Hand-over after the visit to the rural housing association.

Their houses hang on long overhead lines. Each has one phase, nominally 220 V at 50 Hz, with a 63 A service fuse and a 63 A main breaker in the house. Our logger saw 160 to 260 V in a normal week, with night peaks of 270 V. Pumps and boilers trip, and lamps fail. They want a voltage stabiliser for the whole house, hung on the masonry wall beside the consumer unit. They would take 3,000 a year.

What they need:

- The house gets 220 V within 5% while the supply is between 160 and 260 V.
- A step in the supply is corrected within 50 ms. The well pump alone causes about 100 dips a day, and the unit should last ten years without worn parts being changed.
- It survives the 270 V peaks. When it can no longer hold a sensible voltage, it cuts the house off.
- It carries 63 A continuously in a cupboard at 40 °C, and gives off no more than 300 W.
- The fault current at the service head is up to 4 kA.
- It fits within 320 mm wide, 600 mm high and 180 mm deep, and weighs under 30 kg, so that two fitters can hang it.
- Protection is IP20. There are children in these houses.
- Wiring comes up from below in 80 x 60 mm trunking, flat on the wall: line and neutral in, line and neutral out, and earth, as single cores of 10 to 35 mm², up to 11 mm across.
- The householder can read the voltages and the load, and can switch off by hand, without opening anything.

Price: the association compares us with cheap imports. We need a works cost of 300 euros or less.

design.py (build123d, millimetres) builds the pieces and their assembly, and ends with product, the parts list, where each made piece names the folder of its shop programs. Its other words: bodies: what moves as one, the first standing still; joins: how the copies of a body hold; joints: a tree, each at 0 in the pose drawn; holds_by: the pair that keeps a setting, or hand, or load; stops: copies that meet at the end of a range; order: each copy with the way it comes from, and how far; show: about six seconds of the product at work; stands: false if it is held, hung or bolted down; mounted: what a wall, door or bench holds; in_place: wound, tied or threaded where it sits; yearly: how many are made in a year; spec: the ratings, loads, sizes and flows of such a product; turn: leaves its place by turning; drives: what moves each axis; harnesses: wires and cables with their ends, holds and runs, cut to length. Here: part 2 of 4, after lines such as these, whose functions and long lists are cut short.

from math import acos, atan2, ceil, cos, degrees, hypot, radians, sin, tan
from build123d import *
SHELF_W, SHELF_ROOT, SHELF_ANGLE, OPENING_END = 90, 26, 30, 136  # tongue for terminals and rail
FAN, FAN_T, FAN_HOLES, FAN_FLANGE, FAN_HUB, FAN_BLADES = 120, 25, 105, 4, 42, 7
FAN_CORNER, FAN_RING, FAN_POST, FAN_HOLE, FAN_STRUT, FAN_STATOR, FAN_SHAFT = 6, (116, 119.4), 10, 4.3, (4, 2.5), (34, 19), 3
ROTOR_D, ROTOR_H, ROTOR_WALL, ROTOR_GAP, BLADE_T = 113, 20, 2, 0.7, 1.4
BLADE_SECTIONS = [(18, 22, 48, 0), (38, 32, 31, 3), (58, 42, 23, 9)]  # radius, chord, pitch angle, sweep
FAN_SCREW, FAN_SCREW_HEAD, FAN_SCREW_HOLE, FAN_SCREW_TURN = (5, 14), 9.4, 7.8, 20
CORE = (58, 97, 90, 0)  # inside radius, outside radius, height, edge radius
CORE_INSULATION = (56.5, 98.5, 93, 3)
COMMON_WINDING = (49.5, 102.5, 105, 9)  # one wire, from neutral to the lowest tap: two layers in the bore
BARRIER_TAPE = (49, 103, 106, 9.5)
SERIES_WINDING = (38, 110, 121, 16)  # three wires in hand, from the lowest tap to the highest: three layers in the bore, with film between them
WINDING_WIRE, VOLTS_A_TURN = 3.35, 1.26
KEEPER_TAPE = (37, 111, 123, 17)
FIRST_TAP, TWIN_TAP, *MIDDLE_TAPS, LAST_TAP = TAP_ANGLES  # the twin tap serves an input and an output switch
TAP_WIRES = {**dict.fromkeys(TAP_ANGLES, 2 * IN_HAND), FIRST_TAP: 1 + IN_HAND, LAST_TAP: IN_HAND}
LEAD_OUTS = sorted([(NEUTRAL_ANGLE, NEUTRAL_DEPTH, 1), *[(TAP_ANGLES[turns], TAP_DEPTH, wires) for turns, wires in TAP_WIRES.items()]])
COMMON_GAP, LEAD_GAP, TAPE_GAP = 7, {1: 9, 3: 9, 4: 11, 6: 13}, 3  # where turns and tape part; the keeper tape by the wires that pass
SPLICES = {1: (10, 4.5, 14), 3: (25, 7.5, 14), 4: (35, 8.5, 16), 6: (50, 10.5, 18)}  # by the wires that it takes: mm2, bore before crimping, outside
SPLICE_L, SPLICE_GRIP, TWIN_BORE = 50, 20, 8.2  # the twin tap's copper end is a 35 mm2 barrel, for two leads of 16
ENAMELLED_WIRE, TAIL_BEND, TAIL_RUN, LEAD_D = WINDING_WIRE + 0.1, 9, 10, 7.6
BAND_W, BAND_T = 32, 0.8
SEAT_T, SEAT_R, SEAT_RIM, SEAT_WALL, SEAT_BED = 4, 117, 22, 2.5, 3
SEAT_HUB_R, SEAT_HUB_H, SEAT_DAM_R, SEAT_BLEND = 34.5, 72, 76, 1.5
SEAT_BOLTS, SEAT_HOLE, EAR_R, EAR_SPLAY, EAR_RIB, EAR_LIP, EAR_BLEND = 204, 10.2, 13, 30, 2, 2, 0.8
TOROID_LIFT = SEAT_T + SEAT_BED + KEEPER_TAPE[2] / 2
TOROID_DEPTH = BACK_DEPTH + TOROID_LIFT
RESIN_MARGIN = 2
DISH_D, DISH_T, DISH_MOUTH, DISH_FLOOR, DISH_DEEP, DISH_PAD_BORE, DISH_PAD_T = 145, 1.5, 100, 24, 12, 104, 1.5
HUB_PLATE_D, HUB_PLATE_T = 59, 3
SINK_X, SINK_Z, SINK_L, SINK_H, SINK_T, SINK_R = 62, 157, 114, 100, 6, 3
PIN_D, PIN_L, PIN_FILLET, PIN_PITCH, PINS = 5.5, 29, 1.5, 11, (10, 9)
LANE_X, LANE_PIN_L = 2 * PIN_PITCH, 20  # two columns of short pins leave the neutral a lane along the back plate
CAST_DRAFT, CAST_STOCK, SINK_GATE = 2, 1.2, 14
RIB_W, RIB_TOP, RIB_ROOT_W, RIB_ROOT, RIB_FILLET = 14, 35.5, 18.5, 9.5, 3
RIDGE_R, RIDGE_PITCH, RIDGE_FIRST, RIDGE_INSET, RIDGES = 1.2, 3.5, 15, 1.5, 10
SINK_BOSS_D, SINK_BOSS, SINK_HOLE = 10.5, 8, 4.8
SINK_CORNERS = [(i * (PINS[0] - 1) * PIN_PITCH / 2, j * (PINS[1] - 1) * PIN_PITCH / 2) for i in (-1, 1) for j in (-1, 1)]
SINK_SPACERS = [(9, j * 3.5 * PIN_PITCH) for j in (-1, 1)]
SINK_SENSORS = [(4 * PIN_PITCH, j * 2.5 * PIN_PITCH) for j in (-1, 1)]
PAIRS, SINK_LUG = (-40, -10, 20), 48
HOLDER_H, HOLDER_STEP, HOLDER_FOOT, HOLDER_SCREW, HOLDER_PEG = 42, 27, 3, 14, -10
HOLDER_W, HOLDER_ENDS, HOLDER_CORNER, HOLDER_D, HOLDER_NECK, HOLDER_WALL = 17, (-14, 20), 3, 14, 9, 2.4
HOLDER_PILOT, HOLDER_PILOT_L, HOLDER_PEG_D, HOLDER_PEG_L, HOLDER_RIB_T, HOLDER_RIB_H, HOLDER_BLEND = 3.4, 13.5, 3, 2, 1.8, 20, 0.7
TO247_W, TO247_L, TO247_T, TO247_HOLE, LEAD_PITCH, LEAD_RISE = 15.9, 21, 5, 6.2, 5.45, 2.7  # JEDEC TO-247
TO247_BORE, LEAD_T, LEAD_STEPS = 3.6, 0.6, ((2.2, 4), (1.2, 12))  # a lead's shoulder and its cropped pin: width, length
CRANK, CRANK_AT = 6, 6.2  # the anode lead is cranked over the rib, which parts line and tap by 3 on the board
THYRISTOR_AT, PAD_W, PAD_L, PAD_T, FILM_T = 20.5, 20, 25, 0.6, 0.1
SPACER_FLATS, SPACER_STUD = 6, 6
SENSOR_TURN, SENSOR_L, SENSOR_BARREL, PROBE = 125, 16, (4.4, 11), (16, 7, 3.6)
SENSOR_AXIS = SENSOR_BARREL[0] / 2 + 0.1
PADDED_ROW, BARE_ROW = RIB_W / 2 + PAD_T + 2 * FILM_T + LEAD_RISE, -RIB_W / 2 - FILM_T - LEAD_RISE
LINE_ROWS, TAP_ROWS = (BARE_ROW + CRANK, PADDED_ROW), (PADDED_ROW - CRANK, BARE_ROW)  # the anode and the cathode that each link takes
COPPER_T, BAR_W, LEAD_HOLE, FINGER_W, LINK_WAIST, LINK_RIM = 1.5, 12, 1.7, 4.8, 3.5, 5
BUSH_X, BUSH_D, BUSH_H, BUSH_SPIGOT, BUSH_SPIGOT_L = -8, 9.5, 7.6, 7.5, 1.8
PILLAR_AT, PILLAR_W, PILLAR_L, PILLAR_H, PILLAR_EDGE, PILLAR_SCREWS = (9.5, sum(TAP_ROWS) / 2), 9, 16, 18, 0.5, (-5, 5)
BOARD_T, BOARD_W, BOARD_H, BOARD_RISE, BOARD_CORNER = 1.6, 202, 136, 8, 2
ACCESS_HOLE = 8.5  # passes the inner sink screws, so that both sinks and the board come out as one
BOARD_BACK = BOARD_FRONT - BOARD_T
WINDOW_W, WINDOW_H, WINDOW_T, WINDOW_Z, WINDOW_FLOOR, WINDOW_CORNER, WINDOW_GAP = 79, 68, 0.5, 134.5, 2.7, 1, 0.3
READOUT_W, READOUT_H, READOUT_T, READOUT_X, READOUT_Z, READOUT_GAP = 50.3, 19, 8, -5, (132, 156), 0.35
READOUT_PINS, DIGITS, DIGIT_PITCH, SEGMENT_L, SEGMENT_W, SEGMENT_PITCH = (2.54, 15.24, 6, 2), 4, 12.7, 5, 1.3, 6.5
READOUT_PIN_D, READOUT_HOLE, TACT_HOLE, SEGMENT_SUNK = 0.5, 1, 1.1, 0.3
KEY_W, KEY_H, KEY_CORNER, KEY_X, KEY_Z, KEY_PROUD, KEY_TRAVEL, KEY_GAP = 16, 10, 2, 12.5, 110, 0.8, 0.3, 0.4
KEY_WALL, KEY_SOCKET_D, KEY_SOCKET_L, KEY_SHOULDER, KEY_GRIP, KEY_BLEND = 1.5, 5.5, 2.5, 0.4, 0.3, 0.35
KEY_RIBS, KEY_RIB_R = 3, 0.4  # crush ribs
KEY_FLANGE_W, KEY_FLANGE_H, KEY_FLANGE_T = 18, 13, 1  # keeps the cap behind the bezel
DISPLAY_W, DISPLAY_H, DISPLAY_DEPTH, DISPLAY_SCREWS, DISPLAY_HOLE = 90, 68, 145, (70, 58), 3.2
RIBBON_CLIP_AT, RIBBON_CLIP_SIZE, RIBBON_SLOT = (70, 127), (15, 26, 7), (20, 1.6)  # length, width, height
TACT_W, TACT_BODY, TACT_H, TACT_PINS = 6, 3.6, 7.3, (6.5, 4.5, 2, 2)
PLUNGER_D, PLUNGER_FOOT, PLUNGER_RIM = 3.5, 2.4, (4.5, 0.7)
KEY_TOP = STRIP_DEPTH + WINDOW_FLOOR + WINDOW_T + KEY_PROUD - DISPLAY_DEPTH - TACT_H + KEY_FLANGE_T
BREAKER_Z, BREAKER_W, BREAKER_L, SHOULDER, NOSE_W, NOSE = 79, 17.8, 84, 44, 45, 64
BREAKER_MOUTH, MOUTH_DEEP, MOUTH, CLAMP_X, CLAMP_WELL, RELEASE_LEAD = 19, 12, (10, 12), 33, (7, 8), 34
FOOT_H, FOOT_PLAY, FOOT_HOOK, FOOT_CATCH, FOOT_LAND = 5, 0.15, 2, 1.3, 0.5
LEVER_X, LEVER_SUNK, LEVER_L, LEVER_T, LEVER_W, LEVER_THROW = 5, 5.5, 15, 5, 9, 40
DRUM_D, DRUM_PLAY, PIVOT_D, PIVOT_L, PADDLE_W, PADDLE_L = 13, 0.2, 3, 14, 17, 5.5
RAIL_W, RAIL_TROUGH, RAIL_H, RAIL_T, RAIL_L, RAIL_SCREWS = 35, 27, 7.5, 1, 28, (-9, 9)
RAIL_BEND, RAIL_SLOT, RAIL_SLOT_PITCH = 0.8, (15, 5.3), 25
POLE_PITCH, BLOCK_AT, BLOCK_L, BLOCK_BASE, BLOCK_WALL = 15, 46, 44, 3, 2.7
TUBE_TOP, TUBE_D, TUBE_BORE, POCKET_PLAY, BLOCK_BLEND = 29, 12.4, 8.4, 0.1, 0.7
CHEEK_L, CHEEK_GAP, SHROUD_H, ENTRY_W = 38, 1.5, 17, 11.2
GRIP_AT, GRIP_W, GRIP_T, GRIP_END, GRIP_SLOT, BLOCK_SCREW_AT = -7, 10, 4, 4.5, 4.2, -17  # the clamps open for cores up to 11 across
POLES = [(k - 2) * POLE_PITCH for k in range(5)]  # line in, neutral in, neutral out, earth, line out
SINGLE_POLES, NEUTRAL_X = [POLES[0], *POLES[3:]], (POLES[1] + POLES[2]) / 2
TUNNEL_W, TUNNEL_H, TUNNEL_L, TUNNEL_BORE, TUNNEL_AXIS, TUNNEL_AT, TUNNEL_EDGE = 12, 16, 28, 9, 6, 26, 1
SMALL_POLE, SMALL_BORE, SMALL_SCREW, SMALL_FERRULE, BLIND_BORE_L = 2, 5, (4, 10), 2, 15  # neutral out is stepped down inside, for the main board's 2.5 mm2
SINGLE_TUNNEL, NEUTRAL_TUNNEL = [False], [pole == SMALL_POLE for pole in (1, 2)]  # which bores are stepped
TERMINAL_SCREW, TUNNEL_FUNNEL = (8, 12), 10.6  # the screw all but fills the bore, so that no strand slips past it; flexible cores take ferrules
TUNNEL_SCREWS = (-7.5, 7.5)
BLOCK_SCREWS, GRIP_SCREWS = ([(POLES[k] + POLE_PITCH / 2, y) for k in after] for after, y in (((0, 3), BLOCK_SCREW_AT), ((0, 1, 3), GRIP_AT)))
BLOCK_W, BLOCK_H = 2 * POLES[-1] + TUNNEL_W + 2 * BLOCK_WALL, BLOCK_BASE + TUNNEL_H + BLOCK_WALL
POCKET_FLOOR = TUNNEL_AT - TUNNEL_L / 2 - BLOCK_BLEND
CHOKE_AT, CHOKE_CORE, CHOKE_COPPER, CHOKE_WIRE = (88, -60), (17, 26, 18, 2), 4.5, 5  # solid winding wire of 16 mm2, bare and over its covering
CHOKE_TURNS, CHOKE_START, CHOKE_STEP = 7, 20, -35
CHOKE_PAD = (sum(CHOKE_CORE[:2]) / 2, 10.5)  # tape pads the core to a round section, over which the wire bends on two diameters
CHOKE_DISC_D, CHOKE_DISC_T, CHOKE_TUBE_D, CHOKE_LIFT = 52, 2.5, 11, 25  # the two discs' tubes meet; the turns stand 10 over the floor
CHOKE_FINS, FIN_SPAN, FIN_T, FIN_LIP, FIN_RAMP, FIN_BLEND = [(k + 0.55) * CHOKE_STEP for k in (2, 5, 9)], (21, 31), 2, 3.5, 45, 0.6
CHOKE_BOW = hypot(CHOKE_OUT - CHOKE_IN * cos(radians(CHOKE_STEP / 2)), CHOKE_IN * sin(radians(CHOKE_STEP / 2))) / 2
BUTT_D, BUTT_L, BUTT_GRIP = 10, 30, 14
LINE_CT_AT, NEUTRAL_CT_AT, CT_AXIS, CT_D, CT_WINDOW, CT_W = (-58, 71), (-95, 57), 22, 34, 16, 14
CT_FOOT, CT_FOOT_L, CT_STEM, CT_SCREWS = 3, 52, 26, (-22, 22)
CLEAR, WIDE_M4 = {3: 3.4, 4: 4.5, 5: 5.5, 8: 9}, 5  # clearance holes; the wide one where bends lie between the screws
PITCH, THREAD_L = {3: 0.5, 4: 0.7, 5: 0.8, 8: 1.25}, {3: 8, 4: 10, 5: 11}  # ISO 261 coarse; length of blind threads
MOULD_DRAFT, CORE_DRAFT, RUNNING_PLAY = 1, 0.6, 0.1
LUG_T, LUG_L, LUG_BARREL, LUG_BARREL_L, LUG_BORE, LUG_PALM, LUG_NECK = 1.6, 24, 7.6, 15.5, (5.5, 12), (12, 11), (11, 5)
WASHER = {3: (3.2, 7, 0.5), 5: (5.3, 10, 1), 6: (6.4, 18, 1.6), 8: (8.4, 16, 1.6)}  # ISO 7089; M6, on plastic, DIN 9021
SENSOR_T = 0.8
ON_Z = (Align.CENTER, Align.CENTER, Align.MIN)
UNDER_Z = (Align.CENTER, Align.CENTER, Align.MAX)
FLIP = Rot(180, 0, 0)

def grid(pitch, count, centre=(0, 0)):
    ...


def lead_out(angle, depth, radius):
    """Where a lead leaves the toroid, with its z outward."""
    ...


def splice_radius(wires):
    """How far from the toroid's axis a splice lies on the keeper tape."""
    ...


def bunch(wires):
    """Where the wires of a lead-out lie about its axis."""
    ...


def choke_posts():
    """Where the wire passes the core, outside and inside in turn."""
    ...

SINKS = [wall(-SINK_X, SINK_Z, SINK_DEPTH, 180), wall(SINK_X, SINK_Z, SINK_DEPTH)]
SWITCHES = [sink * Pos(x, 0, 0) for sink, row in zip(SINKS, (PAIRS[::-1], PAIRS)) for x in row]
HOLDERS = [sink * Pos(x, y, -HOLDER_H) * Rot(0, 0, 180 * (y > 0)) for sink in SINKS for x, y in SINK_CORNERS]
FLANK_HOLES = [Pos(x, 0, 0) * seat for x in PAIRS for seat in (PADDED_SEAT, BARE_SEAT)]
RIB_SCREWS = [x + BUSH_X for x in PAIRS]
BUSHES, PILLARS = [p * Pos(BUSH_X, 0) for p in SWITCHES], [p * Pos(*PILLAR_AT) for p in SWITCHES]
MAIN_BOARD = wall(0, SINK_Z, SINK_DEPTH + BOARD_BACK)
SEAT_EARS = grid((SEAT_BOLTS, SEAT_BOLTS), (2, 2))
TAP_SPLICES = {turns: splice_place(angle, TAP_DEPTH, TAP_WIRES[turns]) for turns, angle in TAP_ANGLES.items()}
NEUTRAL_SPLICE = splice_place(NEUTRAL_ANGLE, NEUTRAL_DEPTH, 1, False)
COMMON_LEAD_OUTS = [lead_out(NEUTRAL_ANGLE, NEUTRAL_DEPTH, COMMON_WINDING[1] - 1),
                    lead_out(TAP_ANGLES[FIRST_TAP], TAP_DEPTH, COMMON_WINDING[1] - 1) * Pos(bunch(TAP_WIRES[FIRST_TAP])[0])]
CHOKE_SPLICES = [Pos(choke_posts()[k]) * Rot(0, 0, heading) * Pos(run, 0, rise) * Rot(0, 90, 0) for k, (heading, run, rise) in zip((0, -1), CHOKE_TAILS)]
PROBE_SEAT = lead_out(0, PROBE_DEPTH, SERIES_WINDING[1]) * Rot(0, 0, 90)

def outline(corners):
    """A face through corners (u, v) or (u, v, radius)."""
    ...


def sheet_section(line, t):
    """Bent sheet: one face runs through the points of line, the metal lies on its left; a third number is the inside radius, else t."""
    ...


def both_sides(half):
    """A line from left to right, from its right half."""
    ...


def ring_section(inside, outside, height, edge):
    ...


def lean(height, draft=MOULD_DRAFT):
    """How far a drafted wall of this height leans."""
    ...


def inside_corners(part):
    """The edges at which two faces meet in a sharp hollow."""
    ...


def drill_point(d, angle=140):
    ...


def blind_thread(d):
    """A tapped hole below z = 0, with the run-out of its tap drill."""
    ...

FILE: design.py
def make_key_cap():
    """z = 0 is the back of the flange. The switch's plunger is pressed between the socket's ribs, up to a shoulder."""
    room, bore = KEY_TOP - KEY_WALL, (PLUNGER_D + RUNNING_PLAY) / 2
    shoulder, mouth = KEY_FLANGE_T, KEY_FLANGE_T - KEY_SOCKET_L
    socket = room - mouth
    with BuildPart() as hole:
        revolve(Plane.XZ * outline([(0, mouth), (bore + KEY_BLEND, mouth), (bore, mouth + KEY_BLEND), (bore, shoulder),
                                    (bore - KEY_SHOULDER, shoulder), (bore - KEY_SHOULDER - lean(room), room, KEY_BLEND), (0, room)]))
        with PolarLocations((PLUNGER_D - KEY_GRIP) / 2 + KEY_RIB_R, KEY_RIBS, 90):
            with Locations((0, 0, mouth + KEY_BLEND + 2 * KEY_RIB_R)):
                Cone(KEY_RIB_R / 4, KEY_RIB_R, 2 * KEY_RIB_R, align=UNDER_Z, mode=Mode.SUBTRACT)
                Cylinder(KEY_RIB_R, KEY_SOCKET_L, align=ON_Z, mode=Mode.SUBTRACT)
    with BuildPart() as cap:
        with BuildSketch():
            RectangleRounded(KEY_W, KEY_H, KEY_CORNER)
        extrude(amount=KEY_TOP, taper=MOULD_DRAFT)
        fillet(cap.edges().group_by(Axis.Z)[-1], 2 * KEY_BLEND)
        with BuildSketch():
            RectangleRounded(KEY_FLANGE_W, KEY_FLANGE_H, KEY_CORNER)
        extrude(amount=KEY_FLANGE_T, taper=MOULD_DRAFT)
        with BuildSketch():
            RectangleRounded(KEY_W - 2 * KEY_WALL, KEY_H - 2 * KEY_WALL, KEY_CORNER - KEY_WALL)
        extrude(amount=room, taper=MOULD_DRAFT, mode=Mode.SUBTRACT)
        with Locations((0, 0, room)):
            Cone(KEY_SOCKET_D / 2 - lean(socket), KEY_SOCKET_D / 2, socket, align=UNDER_Z)
        fillet(inside_corners(cap.part), KEY_BLEND)
        add(hole.part, mode=Mode.SUBTRACT)
    return cap.part


def make_display_board():
    with BuildPart() as board:
        with BuildSketch():
            RectangleRounded(DISPLAY_W, DISPLAY_H, BOARD_CORNER)
            with GridLocations(*DISPLAY_SCREWS, 2, 2):
                Circle(DISPLAY_HOLE / 2, mode=Mode.SUBTRACT)
            with Locations(*[(READOUT_X, z - WINDOW_Z) for z in READOUT_Z]):
                with GridLocations(*READOUT_PINS):
                    Circle(READOUT_HOLE / 2, mode=Mode.SUBTRACT)
            with Locations((KEY_X, KEY_Z - WINDOW_Z)):
                with GridLocations(*TACT_PINS):
                    Circle(TACT_HOLE / 2, mode=Mode.SUBTRACT)
        extrude(amount=BOARD_T)
    return board.part


def make_led_readout():
    with BuildPart() as readout:
        Box(READOUT_W, READOUT_H, READOUT_T, align=ON_Z)
        with GridLocations(*READOUT_PINS):
            Cylinder(READOUT_PIN_D / 2, 2 * BOARD_T, align=UNDER_Z)
        with BuildSketch(Plane.XY.offset(READOUT_T)):
            with GridLocations(DIGIT_PITCH, 0, DIGITS, 1):
                with GridLocations(0, SEGMENT_PITCH, 1, 3):
                    Rectangle(SEGMENT_L, SEGMENT_W)
                with GridLocations(SEGMENT_PITCH, SEGMENT_PITCH, 2, 2):
                    Rectangle(SEGMENT_W, SEGMENT_L)
        extrude(amount=-SEGMENT_SUNK, mode=Mode.SUBTRACT)
    return readout.part


def make_tact_switch():
    with BuildPart() as switch:
        Box(TACT_W, TACT_W, TACT_BODY, align=ON_Z)
        with GridLocations(*TACT_PINS):
            Box(0.6, 0.7, 6)
        with Locations((0, 0, PLUNGER_FOOT - KEY_TRAVEL)):
            Cylinder((PLUNGER_RIM[0] + RUNNING_PLAY) / 2, PLUNGER_RIM[1] + KEY_TRAVEL, align=ON_Z, mode=Mode.SUBTRACT)
            Cylinder((PLUNGER_D + RUNNING_PLAY) / 2, TACT_BODY, align=ON_Z, mode=Mode.SUBTRACT)
    return switch.part


def make_tact_plunger():
    with BuildPart() as plunger:
        with Locations((0, 0, PLUNGER_FOOT)):
            Cylinder(PLUNGER_RIM[0] / 2, PLUNGER_RIM[1], align=ON_Z)
            Cylinder(PLUNGER_D / 2, TACT_H - PLUNGER_FOOT, align=ON_Z)
        fillet(plunger.edges().sort_by(Axis.Z)[-1], KEY_BLEND)
    return plunger.part


def make_ribbon_clip():
    """z = 0 sticks to the cover; the ribbon runs along x, under a leaf that is latched over it."""
    length, width, height = RIBBON_CLIP_SIZE
    with BuildPart() as clip:
        with BuildSketch(Plane.YZ):
            with Locations((0, height / 2)):
                Rectangle(width, height)
                Rectangle(*RIBBON_SLOT, mode=Mode.SUBTRACT)
        extrude(amount=length / 2, both=True)
        fillet(clip.edges().filter_by(Axis.X).group_by(Axis.Z)[-1], 2)
    return clip.part


# ======== Fans

def make_fan_frame():
    """z = 0 is the outlet face."""
    with BuildPart() as frame:
        with BuildSketch(Plane.XY.offset(-FAN_FLANGE), Plane.XY.offset(-FAN_T)):
            RectangleRounded(FAN, FAN, FAN_CORNER)
        extrude(amount=FAN_FLANGE)
        Cylinder(FAN_RING[1] / 2, FAN_T, align=UNDER_Z)
        Hole(FAN_RING[0] / 2)
        with GridLocations(FAN_HOLES, FAN_HOLES, 2, 2):
            Cylinder(FAN_POST / 2, FAN_T, align=UNDER_Z)
            CounterSinkHole(FAN_HOLE / 2, FAN_SCREW_HOLE / 2, FAN_T, 90)  # sold plain, and countersunk before fitting
        Cylinder(FAN_HUB / 2, FAN_STRUT[1], align=UNDER_Z)
        for angle in (-45, 45):
            Box(FAN, *FAN_STRUT, rotation=(0, 0, angle), align=UNDER_Z)
        Cylinder(FAN_STATOR[0] / 2, FAN_STATOR[1], align=UNDER_Z)
        with Locations((0, 0, -FAN_FLANGE)):
            Cylinder((FAN_SHAFT + RUNNING_PLAY) / 2, FAN_T, align=UNDER_Z, mode=Mode.SUBTRACT)
    return frame.part


def make_fan_rotor():
    middle = -FAN_FLANGE - ROTOR_H / 2
    with BuildPart() as blade:
        for radius, chord, pitch, sweep_back in BLADE_SECTIONS:
            with BuildSketch(Plane.YZ.offset(radius)):
                with Locations((-sweep_back, middle)):
                    Rectangle(chord, BLADE_T, rotation=-pitch)
        loft()
        Cylinder(ROTOR_D / 2, 2 * FAN_T, rotation=(0, 0, 180), mode=Mode.INTERSECT)
    with BuildPart() as rotor:
        with Locations((0, 0, middle)):
            Cylinder(FAN_HUB / 2, ROTOR_H)
        fillet(rotor.edges().sort_by(Axis.Z)[0], ROTOR_WALL / 2)
        with PolarLocations(0, FAN_BLADES):
            add(blade.part)
        with Locations((0, 0, -FAN_FLANGE)):
            Cylinder(FAN_STATOR[0] / 2 + ROTOR_GAP, ROTOR_H - ROTOR_WALL, align=UNDER_Z, mode=Mode.SUBTRACT)
            Cylinder(FAN_SHAFT / 2, ROTOR_H - ROTOR_WALL, align=UNDER_Z)
    return rotor.part


# ======== Autotransformer; strip, turns and tapes are drawn as the rings that they fill

def make_core():
    with BuildPart() as core:
        revolve(ring_section(*CORE))
    return core.part


def make_core_insulation():
    with BuildPart() as wrap:
        revolve(ring_section(*CORE_INSULATION))
        revolve(ring_section(*CORE), mode=Mode.SUBTRACT)
        with Locations(lead_out(0, TOROID_DEPTH, CORE_INSULATION[1])):
            Cylinder(TAPE_GAP / 2, 2 * TAPE_GAP, mode=Mode.SUBTRACT)
    return wrap.part


def winding_tail(wires, k, layer):
    """Wire k of a lead-out, about its splice's mouth: it rises from the layer at that radius, turns along the toroid's axis and ends in the splice."""
    x, y, _ = bunch(wires)[k]
    with BuildPart() as tail:
        with BuildLine(Plane.YZ.offset(x)) as path:
            FilletPolyline((y, SPLICE_GRIP), (y, y - TAIL_RUN), (splice_radius(wires) - layer, y - TAIL_RUN), radius=TAIL_BEND - y)
        with BuildSketch(Plane((x, y, SPLICE_GRIP))):
            Circle(WINDING_WIRE / 2)
        sweep(path=path.line)
    return tail.part


def make_common_winding():
    """It starts in the neutral's splice and ends in that of the first tap, beside the three wires that start the series winding."""
    ends = ((NEUTRAL_SPLICE, 1), (TAP_SPLICES[FIRST_TAP], TAP_WIRES[FIRST_TAP]))
    tails = [place * winding_tail(wires, 0, COMMON_WINDING[1] - WINDING_WIRE / 2) for place, wires in ends]
    with BuildPart() as winding:
        revolve(ring_section(*COMMON_WINDING))
        revolve(ring_section(*CORE_INSULATION), mode=Mode.SUBTRACT)
        with Locations(lead_out(0, TOROID_DEPTH, COMMON_WINDING[1])):
            Cylinder(TAPE_GAP / 2, 12, mode=Mode.SUBTRACT)
        add(tails)
    return winding.part


def make_barrier_tape():
    with BuildPart() as wrap:
        revolve(ring_section(*BARRIER_TAPE))
        revolve(ring_section(*COMMON_WINDING), mode=Mode.SUBTRACT)
        with Locations(*COMMON_LEAD_OUTS):
            Cylinder(COMMON_GAP / 2, TAIL_RUN, align=ON_Z, mode=Mode.SUBTRACT)
    return wrap.part


def make_series_winding():
    """Four sections in series through the splices, so that no joint lies under the turns."""
    tails = [TAP_SPLICES[turns] * winding_tail(wires, k, BARRIER_TAPE[1] + WINDING_WIRE / 2)
             for turns, wires in TAP_WIRES.items() for k in range(wires) if (turns, k) != (FIRST_TAP, 0)]
    with BuildPart() as winding:
        revolve(ring_section(*SERIES_WINDING))
        revolve(ring_section(*BARRIER_TAPE), mode=Mode.SUBTRACT)
        with Locations(*COMMON_LEAD_OUTS):
            Cylinder(COMMON_GAP / 2, TAIL_RUN, align=ON_Z, mode=Mode.SUBTRACT)  # the turns part round the common winding's sleeved tails
        add(tails)
    return winding.part


def make_keeper_tape():
    with BuildPart() as wrap:
        revolve(ring_section(*KEEPER_TAPE))
        revolve(ring_section(*SERIES_WINDING), mode=Mode.SUBTRACT)
        for angle, depth, wires in LEAD_OUTS:
            with Locations(lead_out(angle, depth, KEEPER_TAPE[1])):
                Cylinder(LEAD_GAP[wires] / 2, 6, mode=Mode.SUBTRACT)
        with Locations(PROBE_SEAT):
            Box(PROBE[0] + TAPE_GAP, PROBE[1] + TAPE_GAP, 6, mode=Mode.SUBTRACT)  # the sensor lies on the turns, sheltered by the band
    return wrap.part


def make_splice(wires, copper_bore=LUG_BORE[0]):
    """z = 0 is the aluminium end, as crimped: the barrel is pressed close round the stripped wires."""
    with BuildPart() as splice:
        Cylinder(SPLICES[wires][2] / 2, SPLICE_L, align=ON_Z)
        chamfer(splice.edges().filter_by(GeomType.CIRCLE), 1)
        with BuildSketch():
            with Locations(*bunch(wires)):
                Circle(WINDING_WIRE / 2)
            if wires > 1:
                Circle(bunch(wires)[0].length)
        extrude(amount=SPLICE_GRIP, mode=Mode.SUBTRACT)
        with Locations((0, 0, SPLICE_L)):
            Hole(copper_bore / 2, SPLICE_GRIP)
    return splice.part


def band_outline(grow):
    """A line drawn taut round the toroid and its splices, larger by grow."""
    rounds = [(Vector(), KEEPER_TAPE[1])] + [(Vector(0, -splice_radius(wires)).rotate(Axis.Z, angle), SPLICES[wires][2] / 2) for angle, _, wires in LEAD_OUTS]
    leaves = [degrees(atan2((b - a).Y, (b - a).X) - acos((ra - rb) / (b - a).length)) for (a, ra), (b, rb) in zip(rounds, rounds[1:] + rounds[:1])]
    with BuildSketch() as taut:
        with BuildLine():
            arcs = [CenterArc(centre, r + grow, leaves[k - 1], (leaves[k] - leaves[k - 1]) % 360) for k, (centre, r) in enumerate(rounds)]
            for k, arc in enumerate(arcs):
                Line(arcs[k - 1] @ 1, arc @ 0)
        make_face()
    return taut.sketch


def make_splice_band():
    """Glass tape round the toroid, which binds all six splices down."""
    with BuildPart() as band:
        with BuildSketch():
            add(band_outline(BAND_T))
            add(band_outline(0), mode=Mode.SUBTRACT)
        extrude(amount=BAND_W / 2, both=True)
    return band.part


def dish_section(inside, outside):
    return sheet_section([(inside, -DISH_DEEP), (DISH_FLOOR / 2, -DISH_DEEP, 4 * DISH_T), (DISH_MOUTH / 2, 0, 4 * DISH_T), (outside, 0)], DISH_T)


def make_clamp_dish():
    """An M8 bolt draws it down on the toroid with 1 kN. The bolt is anchored in the seat's hub, clear of the chassis, and so closes no turn."""
    with BuildPart() as dish:
        revolve(Plane.XZ * dish_section(CLEAR[8] / 2, DISH_D / 2))
    return dish.part


def make_clamp_pad():
    return make_washer(DISH_PAD_BORE, DISH_D, DISH_PAD_T)


def make_hub_plate():
    """Spreads the bolt's pull to the wall of the hub."""
    return make_washer(CLEAR[8], HUB_PLATE_D, HUB_PLATE_T)


def seat_section():
    """Half section of the seat: hub, floor, the ring that the toroid lies on, and rim."""
    hub, rim, bed = lean(SEAT_HUB_H), lean(SEAT_RIM), SEAT_T + SEAT_BED
    ring = both_sides([(SEAT_WALL / 2 - lean(SEAT_BED, 5 * MOULD_DRAFT), bed, 0), (SEAT_WALL / 2, SEAT_T, SEAT_BLEND)])
    return outline([(0, SEAT_HUB_H), (SEAT_HUB_R - hub, SEAT_HUB_H, SEAT_BLEND), (SEAT_HUB_R, SEAT_T, SEAT_BLEND),
                    *[(SEAT_DAM_R + u, v, r) for u, v, r in ring],
                    (SEAT_R - SEAT_WALL - rim, SEAT_T, SEAT_T / 4), (SEAT_R - SEAT_WALL, SEAT_RIM), (SEAT_R - rim, SEAT_RIM), (SEAT_R, 0),
                    (SEAT_HUB_R - SEAT_WALL, 0, SEAT_T / 2), (SEAT_HUB_R - SEAT_WALL - hub, SEAT_HUB_H - SEAT_WALL, EAR_BLEND), (0, SEAT_HUB_H - SEAT_WALL)])


def ear_outline(inset):
    """An ear along +x, from inside the rim out round its bolt."""
    tip, root = hypot(*SEAT_EARS[0]) + (EAR_R - inset) / sin(radians(EAR_SPLAY)), SEAT_R - EAR_R
    return outline([(root, -lean(tip - root, EAR_SPLAY)), (tip, 0, EAR_R - inset), (root, lean(tip - root, EAR_SPLAY))])


def seat_moulding():
    fall, run = SEAT_RIM - SEAT_T - 4 * EAR_LIP, hypot(*SEAT_EARS[0]) + EAR_R - SEAT_R
    with BuildPart() as ear:
        extrude(ear_outline(0), SEAT_RIM, taper=MOULD_DRAFT)
        extrude(Plane.XY.offset(SEAT_RIM) * ear_outline(EAR_RIB - lean(SEAT_RIM)), SEAT_RIM - SEAT_T, dir=(0, 0, -1), taper=MOULD_DRAFT, mode=Mode.SUBTRACT)
        split(bisect_by=Plane((SEAT_R + run, 0, SEAT_T + EAR_LIP), z_dir=(-fall, 0, -run)))
        Cylinder(SEAT_R - SEAT_WALL / 2, 3 * SEAT_RIM, rotation=(0, 0, 180), mode=Mode.SUBTRACT)
    with BuildPart() as seat:
        revolve(Plane.XZ * seat_section())
        with PolarLocations(0, len(SEAT_EARS), 45):
            add(ear.part)
        fillet(inside_corners(seat.part), EAR_BLEND)
        with Locations(*SEAT_EARS):
            Cone(SEAT_HOLE / 2, SEAT_HOLE / 2 + lean(SEAT_T), SEAT_T, align=ON_Z, mode=Mode.SUBTRACT)
    return seat.part


def make_transformer_seat():
    with BuildPart() as seat:
        add(seat_moulding())
        Hole(CLEAR[8] / 2)
    return seat.part


def resin(inside, outside, level):
    """Polyurethane poured between seat and toroid, up to level."""
    with BuildPart() as fill:
        with BuildSketch(Plane.XZ):
            add(outline([(inside, SEAT_T), (outside, SEAT_T), (outside, level), (inside, level)]))
            add([seat_section(), Pos(0, TOROID_LIFT) * Plane.XZ.to_local_coords(ring_section(*KEEPER_TAPE))], mode=Mode.SUBTRACT)
        revolve()
    return fill.part


def make_bed_resin():
    return resin(SEAT_DAM_R, SEAT_R - SEAT_WALL / 2, SEAT_RIM - RESIN_MARGIN)


def make_centre_resin():
    return resin(SEAT_HUB_R - 2, SEAT_DAM_R, SEAT_HUB_H - RESIN_MARGIN)


# ======== Power stack

def gate_section():
    """Where a riser feeds each end of the rib; its stub is milled flat."""
    return Plane.YZ * outline(both_sides([(SINK_GATE / 2 - lean(SINK_GATE, CAST_DRAFT), SINK_GATE), (SINK_GATE / 2, 0)]))


def pin_length(x):
    return LANE_PIN_L if abs(x - LANE_X) < PIN_PITCH else PIN_L


def sink_pin(length):
    root = PIN_D / 2 + PIN_FILLET
    with BuildPart() as pin:
        revolve(Plane.XZ * outline([(0, 1), (root, 1), (root, 0), (PIN_D / 2, 0, PIN_FILLET), (PIN_D / 2 - lean(length, CAST_DRAFT), -length), (0, -length)]))
    return pin.part


def sink_casting():
    """The heat sink as cast, with stock on its rib and bosses."""
    top = RIB_TOP + CAST_STOCK
    toe, end = RIB_ROOT_W / 2 + RIB_FILLET + 0.5, SINK_L / 2
    with BuildPart() as rib:
        section = both_sides([(RIB_ROOT_W / 2 - lean(top - SINK_T, CAST_DRAFT), top), (RIB_ROOT_W / 2, SINK_T, RIB_FILLET), (toe, SINK_T), (toe, 0)])
        extrude(Plane.YZ * outline(section), end, both=True)
        extrude(Plane.XZ * outline(both_sides([(end - lean(top, CAST_DRAFT), top), (end, 0)])), toe, both=True, mode=Mode.INTERSECT)
        extrude(gate_section(), end, both=True)
    pins = {length: sink_pin(length) for length in (PIN_L, LANE_PIN_L)}
    boss_h = SINK_BOSS + CAST_STOCK - SINK_T
    with BuildPart() as sink:
        with BuildSketch():
            RectangleRounded(SINK_L, SINK_H, SINK_R)
        extrude(amount=SINK_T, taper=CAST_DRAFT)
        add(rib.part)
        with BuildSketch(Plane.YZ):
            with Locations(*[(s * (RIDGE_FIRST + k * RIDGE_PITCH), SINK_T) for s in (-1, 1) for k in range(RIDGES)]):
                Circle(RIDGE_R)
        extrude(amount=SINK_L / 2 - RIDGE_INSET, both=True)
        with Locations(*[(x, y, SINK_T) for x, y in SINK_CORNERS + SINK_SPACERS + SINK_SENSORS]):
            Cone(SINK_BOSS_D / 2, SINK_BOSS_D / 2 - lean(boss_h, 2 * CAST_DRAFT), boss_h, align=ON_Z)
        add([Pos(x, y) * pins[pin_length(x)] for x, y in grid((PIN_PITCH, PIN_PITCH), PINS) if (x, y) not in SINK_CORNERS])
    return sink.part


def make_heat_sink():
    """z = 0 is the back of the plate; the pins point to -z and the rib, which carries the thyristors, to +z."""
    m3, m4, m5 = blind_thread(3), blind_thread(4), blind_thread(5)
    with BuildPart() as sink:
        add(sink_casting())
        with Locations((0, 0, RIB_TOP), *[(0, s * RIB_W, RIB_ROOT) for s in (-1, 1)]):
            Box(SINK_L, RIB_W, RIB_TOP, align=ON_Z, mode=Mode.SUBTRACT)  # milled seats of the bar and the thyristors
        with Locations(*[(x, y, SINK_BOSS) for x, y in SINK_CORNERS]):
            CounterBoreHole(SINK_HOLE / 2, SINK_BOSS_D / 2, 0, 2 * SINK_BOSS)
        with Locations(*[(x, y, SINK_BOSS) for x, y in SINK_SPACERS + SINK_SENSORS]):
            CounterBoreHole(3 / 2, SINK_BOSS_D / 2, 0, 2 * SINK_BOSS)
        with Locations(*FLANK_HOLES):
            add(m3, mode=Mode.SUBTRACT)
        with Locations(*[(x, 0, RIB_TOP) for x in RIB_SCREWS]):
            add(m4, mode=Mode.SUBTRACT)
        with Locations((SINK_LUG, 0, RIB_TOP)):
            add(m5, mode=Mode.SUBTRACT)
    return sink.part


def make_sink_holder():
    """A hollow insulating post; a closed web parts the sink's live screw from the chassis."""
    post, neck, room = HOLDER_D / 2, HOLDER_NECK / 2, HOLDER_STEP - HOLDER_WALL
    toe = HOLDER_ENDS[0] + 2 * HOLDER_BLEND
    with BuildPart() as rib:
        extrude(Plane.YZ * outline([(0, 0), (toe, 0), (toe, HOLDER_FOOT + 2 * HOLDER_BLEND), (0, HOLDER_RIB_H)]), post, both=True)
        extrude(Plane.XZ * outline(both_sides([(HOLDER_RIB_T / 2, 0), (HOLDER_RIB_T / 2 - lean(HOLDER_RIB_H), HOLDER_RIB_H)])), HOLDER_W, both=True, mode=Mode.INTERSECT)
    with BuildPart() as holder:
        with BuildSketch():
            with Locations((0, sum(HOLDER_ENDS) / 2)):
                RectangleRounded(HOLDER_W, HOLDER_ENDS[1] - HOLDER_ENDS[0], HOLDER_CORNER)
        extrude(amount=HOLDER_FOOT, taper=2 * MOULD_DRAFT)
        revolve(Plane.XZ * outline([(0, 0), (post, 0), (post - lean(HOLDER_STEP), HOLDER_STEP, HOLDER_BLEND),
                                    (neck, HOLDER_STEP), (neck - lean(HOLDER_H - HOLDER_STEP), HOLDER_H), (0, HOLDER_H)]))
        add(rib.part)
        fillet(inside_corners(holder.part), HOLDER_BLEND)
        with Locations((0, HOLDER_PEG)):
            Cone(HOLDER_PEG_D / 2 - 0.1, HOLDER_PEG_D / 2, HOLDER_PEG_L, align=UNDER_Z)
        revolve(Plane.XZ * outline([(0, 0), (post - HOLDER_WALL, 0), (post - HOLDER_WALL - lean(room), room, 1), (0, room + 1.5)]), mode=Mode.SUBTRACT)
        with Locations((0, 0, HOLDER_H)):
            Cone(HOLDER_PILOT / 2 - lean(HOLDER_PILOT_L, CORE_DRAFT), HOLDER_PILOT / 2, HOLDER_PILOT_L, align=UNDER_Z, mode=Mode.SUBTRACT)
        with Locations((0, HOLDER_SCREW)):
            Cone(CLEAR[4] / 2, CLEAR[4] / 2 + lean(HOLDER_FOOT), HOLDER_FOOT, align=ON_Z, mode=Mode.SUBTRACT)
    return holder.part

def make_thyristor():
    """TO-247 about its hole, the tab on z = 0; cathode, anode and gate from -x to +x, formed and cropped."""
    foot, under = TO247_HOLE - TO247_L, LEAD_RISE - LEAD_T / 2
    shoulder, pin = LEAD_STEPS
    anode = sheet_section([(foot - pin[1], under - CRANK), (foot - CRANK_AT, under - CRANK), (foot - CRANK_AT, under), (foot, under)], LEAD_T)
    with BuildPart() as thyristor:
        with Locations((0, TO247_HOLE - TO247_L / 2)):
            Box(TO247_W, TO247_L, TO247_T, align=ON_Z)
        chamfer(thyristor.edges().group_by(Axis.Z)[-1], 0.4)
        Hole(TO247_BORE / 2)
        for step, leads in ((shoulder, (-1, 0, 1)), (pin, (-1, 1))):
            with Locations(*[(k * LEAD_PITCH, foot, LEAD_RISE) for k in leads]):
                Box(*step, LEAD_T, align=(Align.CENTER, Align.MAX, Align.CENTER))
        extrude(Plane.YZ * anode, pin[0] / 2, both=True)
    return thyristor.part


def under_thyristor(width, length, t):
    with BuildPart() as layer:
        with Locations((0, TO247_HOLE - TO247_L / 2)):
            Box(width, length, t, align=ON_Z)
        Hole(TO247_BORE / 2)
    return layer.part


def make_insulating_pad():
    return under_thyristor(PAD_W, PAD_L, PAD_T)


def make_thermal_film():
    """Melts at the first warming and wets both faces; one lies under each thyristor and each pad."""
    return under_thyristor(TO247_W, TO247_L, FILM_T)


def finger(side, row):
    """The corners of a copper finger from a link's waist out round the lead in row, counter-clockwise; side is -1 for the line, 1 for the tap."""
    root, tip, half, end_r = side * LINK_WAIST, side * (LEAD_PITCH - FINGER_W) / 2, side * FINGER_W / 2, FINGER_W / 2 - 0.1
    return [(root, row + half, 0.8), (tip, row + half, end_r), (tip, row - half, end_r), (root, row - half, 0.8)]


def common_bar_blank():
    """Corners (x, y, radius) and holes (x, y, diameter)."""
    start, end, edge = RIB_SCREWS[0] - LINK_RIM, SINK_LUG + 7, BAR_W / 2
    return [(start, edge, 2), (start, -edge, 2), (end, -edge, 2), (end, edge, 2)], [(SINK_LUG, 0, CLEAR[5])] + [(x, 0, CLEAR[4]) for x in RIB_SCREWS]


def line_link_blank():
    """Corners (x, y, radius) and holes (x, y, diameter)."""
    back = [(BUSH_X, LINE_ROWS[1] + FINGER_W / 2, 2), *[(BUSH_X - LINK_RIM, s * (LINK_RIM - 1), 4) for s in (1, -1)]]
    return finger(-1, LINE_ROWS[0]) + finger(-1, LINE_ROWS[1])[:3] + back, [(BUSH_X, 0, CLEAR[4])] + [(-LEAD_PITCH / 2, y, LEAD_HOLE) for y in LINE_ROWS]


def tap_link_blank():
    """Corners (x, y, radius) and holes (x, y, diameter)."""
    x, y = PILLAR_AT
    back = [(x + PILLAR_W / 2, y + s * PILLAR_L / 2, 1) for s in (-1, 1)]
    return finger(1, TAP_ROWS[0]) + finger(1, TAP_ROWS[1]) + back, [(x, y + v, CLEAR[3]) for v in PILLAR_SCREWS] + [(LEAD_PITCH / 2, v, LEAD_HOLE) for v in TAP_ROWS]


def copper_stamping(corners, holes):
    with BuildPart() as stamping:
        extrude(outline(corners), COPPER_T)
        for x, y, d in holes:
            with Locations((x, y)):
                Hole(d / 2)
    return stamping.part


def make_common_bar():
    """Joins three line bushes to the line lug."""
    return copper_stamping(*common_bar_blank())


def make_line_bush():
    """Its spigot passes the board, so that link, bush and bar are screwed metal to metal."""
    with BuildPart() as bush:
        Cylinder(BUSH_D / 2, BUSH_H - BUSH_SPIGOT_L, align=ON_Z)
        Cylinder((BUSH_SPIGOT - RUNNING_PLAY) / 2, BUSH_H, align=ON_Z)
        Hole(CLEAR[4] / 2)
    return bush.part


def make_line_link():
    """Joins the padded thyristor's cathode and the bare one's anode to the bush."""
    return copper_stamping(*line_link_blank())


def make_tap_link():
    """Joins the padded thyristor's anode and the bare one's cathode to the pillar."""
    return copper_stamping(*tap_link_blank())


def make_tap_pillar():
    """Two screws through board and link take the lug's torque and the lead's pull; the solder only conducts."""
    m3, m5 = blind_thread(3), blind_thread(5)
    with BuildPart() as pillar:
        Box(PILLAR_W, PILLAR_L, PILLAR_H, align=ON_Z)
        fillet(pillar.edges().filter_by(Axis.Y), PILLAR_EDGE)
        with Locations(*[Pos(0, y) * FLIP for y in PILLAR_SCREWS]):
            add(m3, mode=Mode.SUBTRACT)
        with Locations((0, 0, PILLAR_H)):
            add(m5, mode=Mode.SUBTRACT)
    return pillar.part


def on_board(place):
    """The x and y of a place in the main board's own frame."""
    return tuple((MAIN_BOARD.inverse() * place).position)[:2]


def main_board_holes():
    """Diameter and places of the holes for spacers, pillar screws, bushes, thyristor leads and the screwdriver."""
    leads = [p * Pos((k + s / 2) * LEAD_PITCH, y - s * CRANK * (k == 0)) for p in SWITCHES for s, y in ((1, PADDED_ROW), (-1, BARE_ROW)) for k in (-1, 0, 1)]
    return {"spacers": (CLEAR[3], [sink * Pos(*at) for sink in SINKS for at in SINK_SPACERS]),
            "pillars": (CLEAR[3], [p * Pos(0, y) for p in PILLARS for y in PILLAR_SCREWS]),
            "bushes": (BUSH_SPIGOT, BUSHES), "leads": (LEAD_HOLE, leads),
            "access": (ACCESS_HOLE, [p for p in HOLDERS if abs(p.position.X) < BOARD_W / 2])}


def make_main_board():
    with BuildPart() as board:
        with BuildSketch():
            with Locations((0, BOARD_RISE)):
                RectangleRounded(BOARD_W, BOARD_H, BOARD_CORNER)
            for d, places in main_board_holes().values():
                with Locations(*map(on_board, places)):
                    Circle(d / 2, mode=Mode.SUBTRACT)
        extrude(amount=BOARD_T)
    return board.part


def make_board_spacer():
    with BuildPart() as spacer:
        with BuildSketch():
            RegularPolygon(SPACER_FLATS / 2, 6, major_radius=False)
        extrude(amount=BOARD_BACK - SINK_BOSS)
        Cylinder(3 / 2, SPACER_STUD, align=UNDER_Z)
        with Locations((0, 0, BOARD_BACK - SINK_BOSS)):
            Hole(3 / 2, THREAD_L[3] + 2 * PITCH[3])
    return spacer.part


def make_sink_sensor():
    bore, ring, _ = WASHER[3]
    with BuildPart() as sensor:
        with BuildSketch():
            with Locations((ring / 2, 0)):
                SlotCenterToCenter(ring, ring)
            Circle(bore / 2, mode=Mode.SUBTRACT)
        extrude(amount=SENSOR_T)
        with Locations((SENSOR_L - SENSOR_BARREL[1] / 2, 0, SENSOR_AXIS)):
            Cylinder(SENSOR_BARREL[0] / 2, SENSOR_BARREL[1], rotation=(0, 90, 0))
    return sensor.part


def make_winding_sensor():
    with BuildPart() as sensor:
        Box(*PROBE, align=ON_Z)
        fillet(sensor.edges().filter_by(Axis.X).group_by(Axis.Z)[-1], 1.5)
    return sensor.part


# ======== Breaker, terminals, choke, current transformer

def make_din_rail():
    """EN 60715 TH 35-7.5, cut through two slots."""
    with BuildPart() as rail:
        line = both_sides([(RAIL_TROUGH / 2, 0, RAIL_BEND), (RAIL_TROUGH / 2, RAIL_H - RAIL_T, RAIL_BEND), (RAIL_W / 2, RAIL_H - RAIL_T)])
        extrude(Plane.XZ * sheet_section(line, RAIL_T), RAIL_L / 2, both=True)
        with BuildSketch():
            with GridLocations(0, RAIL_SLOT_PITCH, 1, 2):
                SlotOverall(*RAIL_SLOT, rotation=90)
        extrude(amount=RAIL_T, mode=Mode.SUBTRACT)
    return rail.part


def make_breaker_case():
    """z = 0 is the floor of the DIN foot, with the fixed hook at +x and the sprung catch at -x."""
    recess, slot, cross = RAIL_W / 2 + FOOT_PLAY, RAIL_T + FOOT_PLAY, cross_recess(5, -CLAMP_WELL[1])
    with BuildPart() as case:
        side = [(BREAKER_L / 2, -FOOT_H, 1), (BREAKER_L / 2, SHOULDER, 2), (NOSE_W / 2, SHOULDER), (NOSE_W / 2, NOSE, 0.5)]
        extrude(Plane.XZ * outline(both_sides(side)), BREAKER_W / 2, both=True)
        foot = [(recess, 0), (recess, -slot), (recess - FOOT_HOOK, -slot), (recess - FOOT_HOOK, -FOOT_H), (-recess - FOOT_LAND, -FOOT_H),
                (FOOT_CATCH - recess, -slot - FOOT_LAND), (FOOT_CATCH - recess, -slot), (-recess, -slot), (-recess, 0)]
        extrude(Plane.XZ * outline(foot), BREAKER_W, both=True, mode=Mode.SUBTRACT)
        with Locations(*[(s * BREAKER_L / 2, 0, BREAKER_MOUTH) for s in (-1, 1)]):
            Box(2 * MOUTH_DEEP, *MOUTH, mode=Mode.SUBTRACT)
        with Locations(*[(s * CLAMP_X, 0, SHOULDER) for s in (-1, 1)]):
            Hole(CLAMP_WELL[0] / 2, CLAMP_WELL[1])
            add(cross, mode=Mode.SUBTRACT)
        with BuildSketch(Plane.XZ):
            with Locations((LEVER_X, NOSE - LEVER_SUNK)):
                Circle(DRUM_D / 2 + DRUM_PLAY)
                for k in range(-2, 3):
                    Rectangle(LEVER_T, LEVER_L, rotation=k * LEVER_THROW / 2, align=(Align.CENTER, Align.MIN))
        extrude(amount=LEVER_W / 2 + DRUM_PLAY, both=True, mode=Mode.SUBTRACT)
        with Locations((LEVER_X, 0, NOSE - LEVER_SUNK)):
            Cylinder((PIVOT_D + RUNNING_PLAY) / 2, PIVOT_L + DRUM_PLAY, rotation=(90, 0, 0), mode=Mode.SUBTRACT)
    return case.part


def make_breaker_lever():
    with BuildPart() as lever:
        with BuildSketch(Plane.XZ):
            Circle(DRUM_D / 2)
            Rectangle(LEVER_T, LEVER_L - PADDLE_L / 2, align=(Align.CENTER, Align.MIN))
        extrude(amount=LEVER_W / 2, both=True)
        with BuildSketch(Plane.XZ):
            with Locations((0, LEVER_L - PADDLE_L / 2)):
                RectangleRounded(LEVER_T, PADDLE_L, LEVER_T / 4)
        extrude(amount=PADDLE_W / 2, both=True)
        Cylinder(PIVOT_D / 2, PIVOT_L, rotation=(90, 0, 0))
    return lever.part


def tunnel_pockets():
    """The tunnels' pockets out past the body's open side, and the cable entries before them, which shroud the brass 12 deep."""
    deep = BLOCK_L - POCKET_FLOOR + BLOCK_WALL
    play = POCKET_PLAY + 2 * lean(deep, CORE_DRAFT)
    with BuildPart() as pockets:
        with BuildSketch(Plane.XZ.offset(-POCKET_FLOOR - deep)):
            for x, width in [(x, TUNNEL_W) for x in SINGLE_POLES] + [(NEUTRAL_X, TUNNEL_W + POLE_PITCH)]:
                with Locations((x, BLOCK_BASE + TUNNEL_H / 2)):
                    RectangleRounded(width + play, TUNNEL_H + play, TUNNEL_EDGE + play / 2)
        extrude(amount=deep, taper=CORE_DRAFT)
        fillet(pockets.edges().group_by(Axis.Y)[0], BLOCK_BLEND)
        with BuildSketch(Plane.XZ.offset(BLOCK_BLEND)):
            with Locations(*[(x, BLOCK_BASE + TUNNEL_AXIS) for x in POLES]):
                RectangleRounded(ENTRY_W, ENTRY_W, TUNNEL_EDGE)
        extrude(amount=-TUNNEL_AT, taper=-CORE_DRAFT)
    return pockets.part


def make_terminal_body():
    """z = 0 lies on the shelf; the fixed wiring comes up a trough, under the cable clamps, and enters at y = 0."""
    slope, flare, top = tan(radians(SHELF_ANGLE)), lean(BLOCK_H - BLOCK_BASE), BLOCK_H + 1
    tubes = [(x, TUNNEL_AT + y, TUBE_TOP) for x in POLES for y in TUNNEL_SCREWS]
    step = POCKET_FLOOR - BLOCK_WALL
    with BuildPart() as body:
        with BuildSketch():
            with Locations((0, (BLOCK_L - CHEEK_L) / 2)):
                RectangleRounded(BLOCK_W, BLOCK_L + CHEEK_L, TUNNEL_EDGE)
        extrude(amount=BLOCK_H, taper=MOULD_DRAFT)
        with BuildSketch(Plane(Pos(0, flare - CHEEK_L, BLOCK_H) * FLIP)):
            RectangleRounded(BLOCK_W - 2 * (BLOCK_WALL - flare), 2 * CHEEK_L, 1.5 * BLOCK_BLEND)
        extrude(amount=BLOCK_H - BLOCK_BASE, taper=MOULD_DRAFT, mode=Mode.SUBTRACT)
        with Locations(*tubes):
            Cone(TUBE_D / 2, TUBE_D / 2 - lean(TUBE_TOP - BLOCK_H), TUBE_TOP - BLOCK_H, align=UNDER_Z)
        fillet(inside_corners(body.part), BLOCK_BLEND)
        side = [(-BLOCK_AT, SHROUD_H), (step, SHROUD_H, BLOCK_BLEND), (step + lean(top - SHROUD_H), top), (-BLOCK_AT, top)]
        extrude(Plane.YZ * outline(side), BLOCK_W, both=True, mode=Mode.SUBTRACT)
        split(bisect_by=Plane((0, CHEEK_GAP - BLOCK_AT, 0), z_dir=(0, slope, -1)))
        with Locations(*tubes):
            Cone(TUBE_BORE / 2, TUBE_BORE / 2 + lean(TUBE_TOP - TUNNEL_H), TUBE_TOP - TUNNEL_H, align=UNDER_Z, mode=Mode.SUBTRACT)
        add(tunnel_pockets(), mode=Mode.SUBTRACT)
        with Locations(*BLOCK_SCREWS, *GRIP_SCREWS):
            Hole(CLEAR[3] / 2)
    return body.part


def clamp_bar(cores):
    """Presses cores into the trough, with a screw between each two; the slots let it tilt."""
    with BuildPart() as clamp:
        with BuildSketch():
            RectangleRounded((cores - 1) * POLE_PITCH + 2 * GRIP_END, GRIP_W, TUNNEL_EDGE)
            with GridLocations(POLE_PITCH, 0, cores - 1, 1):
                SlotOverall(GRIP_SLOT, CLEAR[3], mode=Mode.SUBTRACT)
        extrude(amount=GRIP_T)
    return clamp.part


def make_cable_clamp():
    """For line in and both neutrals, which are of one size."""
    return clamp_bar(3)


def make_rocking_clamp():
    """Rocks on its one screw, and so presses a thinner earth core as hard as line out beside it."""
    return clamp_bar(2)


def tunnel_block(stepped):
    """stepped says of each pole whether its inner end is the small terminal."""
    with BuildPart() as tunnel:
        Box(TUNNEL_W + (len(stepped) - 1) * POLE_PITCH, TUNNEL_L, TUNNEL_H, align=ON_Z)
        fillet(tunnel.edges().filter_by(Axis.Y), TUNNEL_EDGE)
        for (x, _), small in zip(grid((POLE_PITCH, 0), (len(stepped), 1)), stepped):
            with Locations(Pos(x, -TUNNEL_L / 2, TUNNEL_AXIS) * Rot(90, 0, 0)):
                CounterSinkHole(TUNNEL_BORE / 2, TUNNEL_FUNNEL / 2, BLIND_BORE_L if small else TUNNEL_L, 90)  # cores of 10 to 40 mm2
                if small:
                    with Locations((0, 0, -BLIND_BORE_L)):
                        Cone(0, TUNNEL_BORE / 2, drill_point(TUNNEL_BORE, 118), align=UNDER_Z, mode=Mode.SUBTRACT)
                    Hole(SMALL_BORE / 2)
            for y, (d, _) in zip(TUNNEL_SCREWS, (TERMINAL_SCREW, SMALL_SCREW if small else TERMINAL_SCREW)):
                with Locations((x, y, TUNNEL_H)):
                    Hole(d / 2, TUNNEL_H - TUNNEL_AXIS)
    return tunnel.part


def make_terminal_tunnel():
    return tunnel_block(SINGLE_TUNNEL)


def make_neutral_tunnel():
    """Both neutral poles in one block, which carries the load's return current."""
    return tunnel_block(NEUTRAL_TUNNEL)


def make_choke_core():
    with BuildPart() as core:
        revolve(ring_section(*CHOKE_CORE))
    return core.part


def make_choke_winding():
    """Turns of soft copper wire, enamelled and lapped with white film, bedded in the padding of the core."""
    posts, up = choke_posts(), Vector(0, 0, 1)
    with BuildPart() as winding:
        with BuildLine() as path:
            for k, (a, b) in enumerate(zip(posts, posts[1:])):
                ThreePointArc(a, (a + b) / 2 + (up if k % 2 else -up) * CHOKE_BOW, b)
            for post, splice in zip((posts[0], posts[-1]), CHOKE_SPLICES):
                corner = post + up * splice.position.Z
                rise, run = Line(post, corner - up * CHOKE_BOW), Line(corner + splice.z_axis.direction * CHOKE_BOW, splice.position)
                TangentArc(rise @ 1, run @ 0, tangent=up)
        with BuildSketch(Plane(CHOKE_SPLICES[0])):
            Circle(CHOKE_WIRE / 2)
        sweep(path=path.wire())
        with Locations(*CHOKE_SPLICES):
            Cylinder(CHOKE_COPPER / 2, BUTT_GRIP, align=ON_Z)
        Torus(*CHOKE_PAD, rotation=(0, 0, CHOKE_START - 2 * CHOKE_STEP))
        revolve(ring_section(*CHOKE_CORE), mode=Mode.SUBTRACT)
        with Locations(Rot(0, 0, CHOKE_START - CHOKE_STEP) * Pos(CHOKE_PAD[0], 0, CHOKE_CORE[2] / 2)):
            Cylinder(TAPE_GAP / 2, 4, mode=Mode.SUBTRACT)
    return winding.part


def make_choke_splice():
    """z = 0 is the end that is crimped on the winding's wire."""
    with BuildPart() as splice:
        Cylinder(BUTT_D / 2, BUTT_L, align=ON_Z)
        chamfer(splice.edges().filter_by(GeomType.CIRCLE), 1)
        Cylinder(CHOKE_COPPER / 2, BUTT_GRIP, align=ON_Z, mode=Mode.SUBTRACT)
        with Locations((0, 0, BUTT_L)):
            Hole(LUG_BORE[0] / 2, BUTT_GRIP)
    return splice.part


def make_choke_disc():
    """z = 0 is the outer face. Three fins reach between the turns and cradle the core; the tube sleeves the stud and takes the nut's force."""
    seat, lip = CHOKE_LIFT - CHOKE_PAD[1], CHOKE_PAD[0] + lean(CHOKE_PAD[1], FIN_RAMP / 2) + RUNNING_PLAY
    top, (inner, outer) = seat + FIN_LIP, FIN_SPAN
    with BuildPart() as fin:
        side = [(inner, 0), (outer, 0), (outer - lean(top), top), (lip + lean(FIN_LIP, 90 - FIN_RAMP), top), (lip, seat, 3 * FIN_BLEND), (inner + lean(seat), seat)]
        extrude(Plane.XZ * outline(side), FIN_T, both=True)
        extrude(Plane.YZ * outline(both_sides([(FIN_T / 2 - lean(top, CORE_DRAFT), top), (FIN_T / 2, 0)])), outer, both=True, mode=Mode.INTERSECT)
    with BuildPart() as disc:
        Cone(CHOKE_DISC_D / 2, CHOKE_DISC_D / 2 - lean(CHOKE_DISC_T), CHOKE_DISC_T, align=ON_Z)
        Cone(CHOKE_TUBE_D / 2, CHOKE_TUBE_D / 2 - lean(CHOKE_LIFT, CORE_DRAFT), CHOKE_LIFT, align=ON_Z)
        with Locations(*[Rot(0, 0, angle) for angle in CHOKE_FINS]):
            add(fin.part)
        fillet(inside_corners(disc.part).filter_by(GeomType.CIRCLE), FIN_BLEND)
        Cone(CLEAR[5] / 2 + lean(CHOKE_LIFT, CORE_DRAFT), CLEAR[5] / 2, CHOKE_LIFT, align=ON_Z, mode=Mode.SUBTRACT)
    return disc.part


def make_current_transformer():
    with BuildPart() as sensor:
        with BuildSketch(Plane.YZ):
            Rectangle(CT_FOOT_L, CT_FOOT, align=(Align.CENTER, Align.MIN))
            Rectangle(CT_STEM, CT_AXIS, align=(Align.CENTER, Align.MIN))
            with Locations((0, CT_AXIS)):
                Circle(CT_D / 2)
                Circle(CT_WINDOW / 2, mode=Mode.SUBTRACT)
        extrude(amount=CT_W / 2, both=True)
        with Locations(*[(0, y) for y in CT_SCREWS]):
            Hole(CLEAR[3] / 2)
    return sensor.part


# ======== Standard parts

def cross_recess(d, top):
    """The cross recess of a screw of diameter d whose head ends at top."""
    wing = outline(both_sides([(0.15 * d, top - 0.5 * d), (0.55 * d, top)]))
    with BuildPart() as recess:
        for plane in (Plane.XZ, Plane.YZ):
            extrude(plane * wing, 0.1 * d, both=True)
    return recess.part
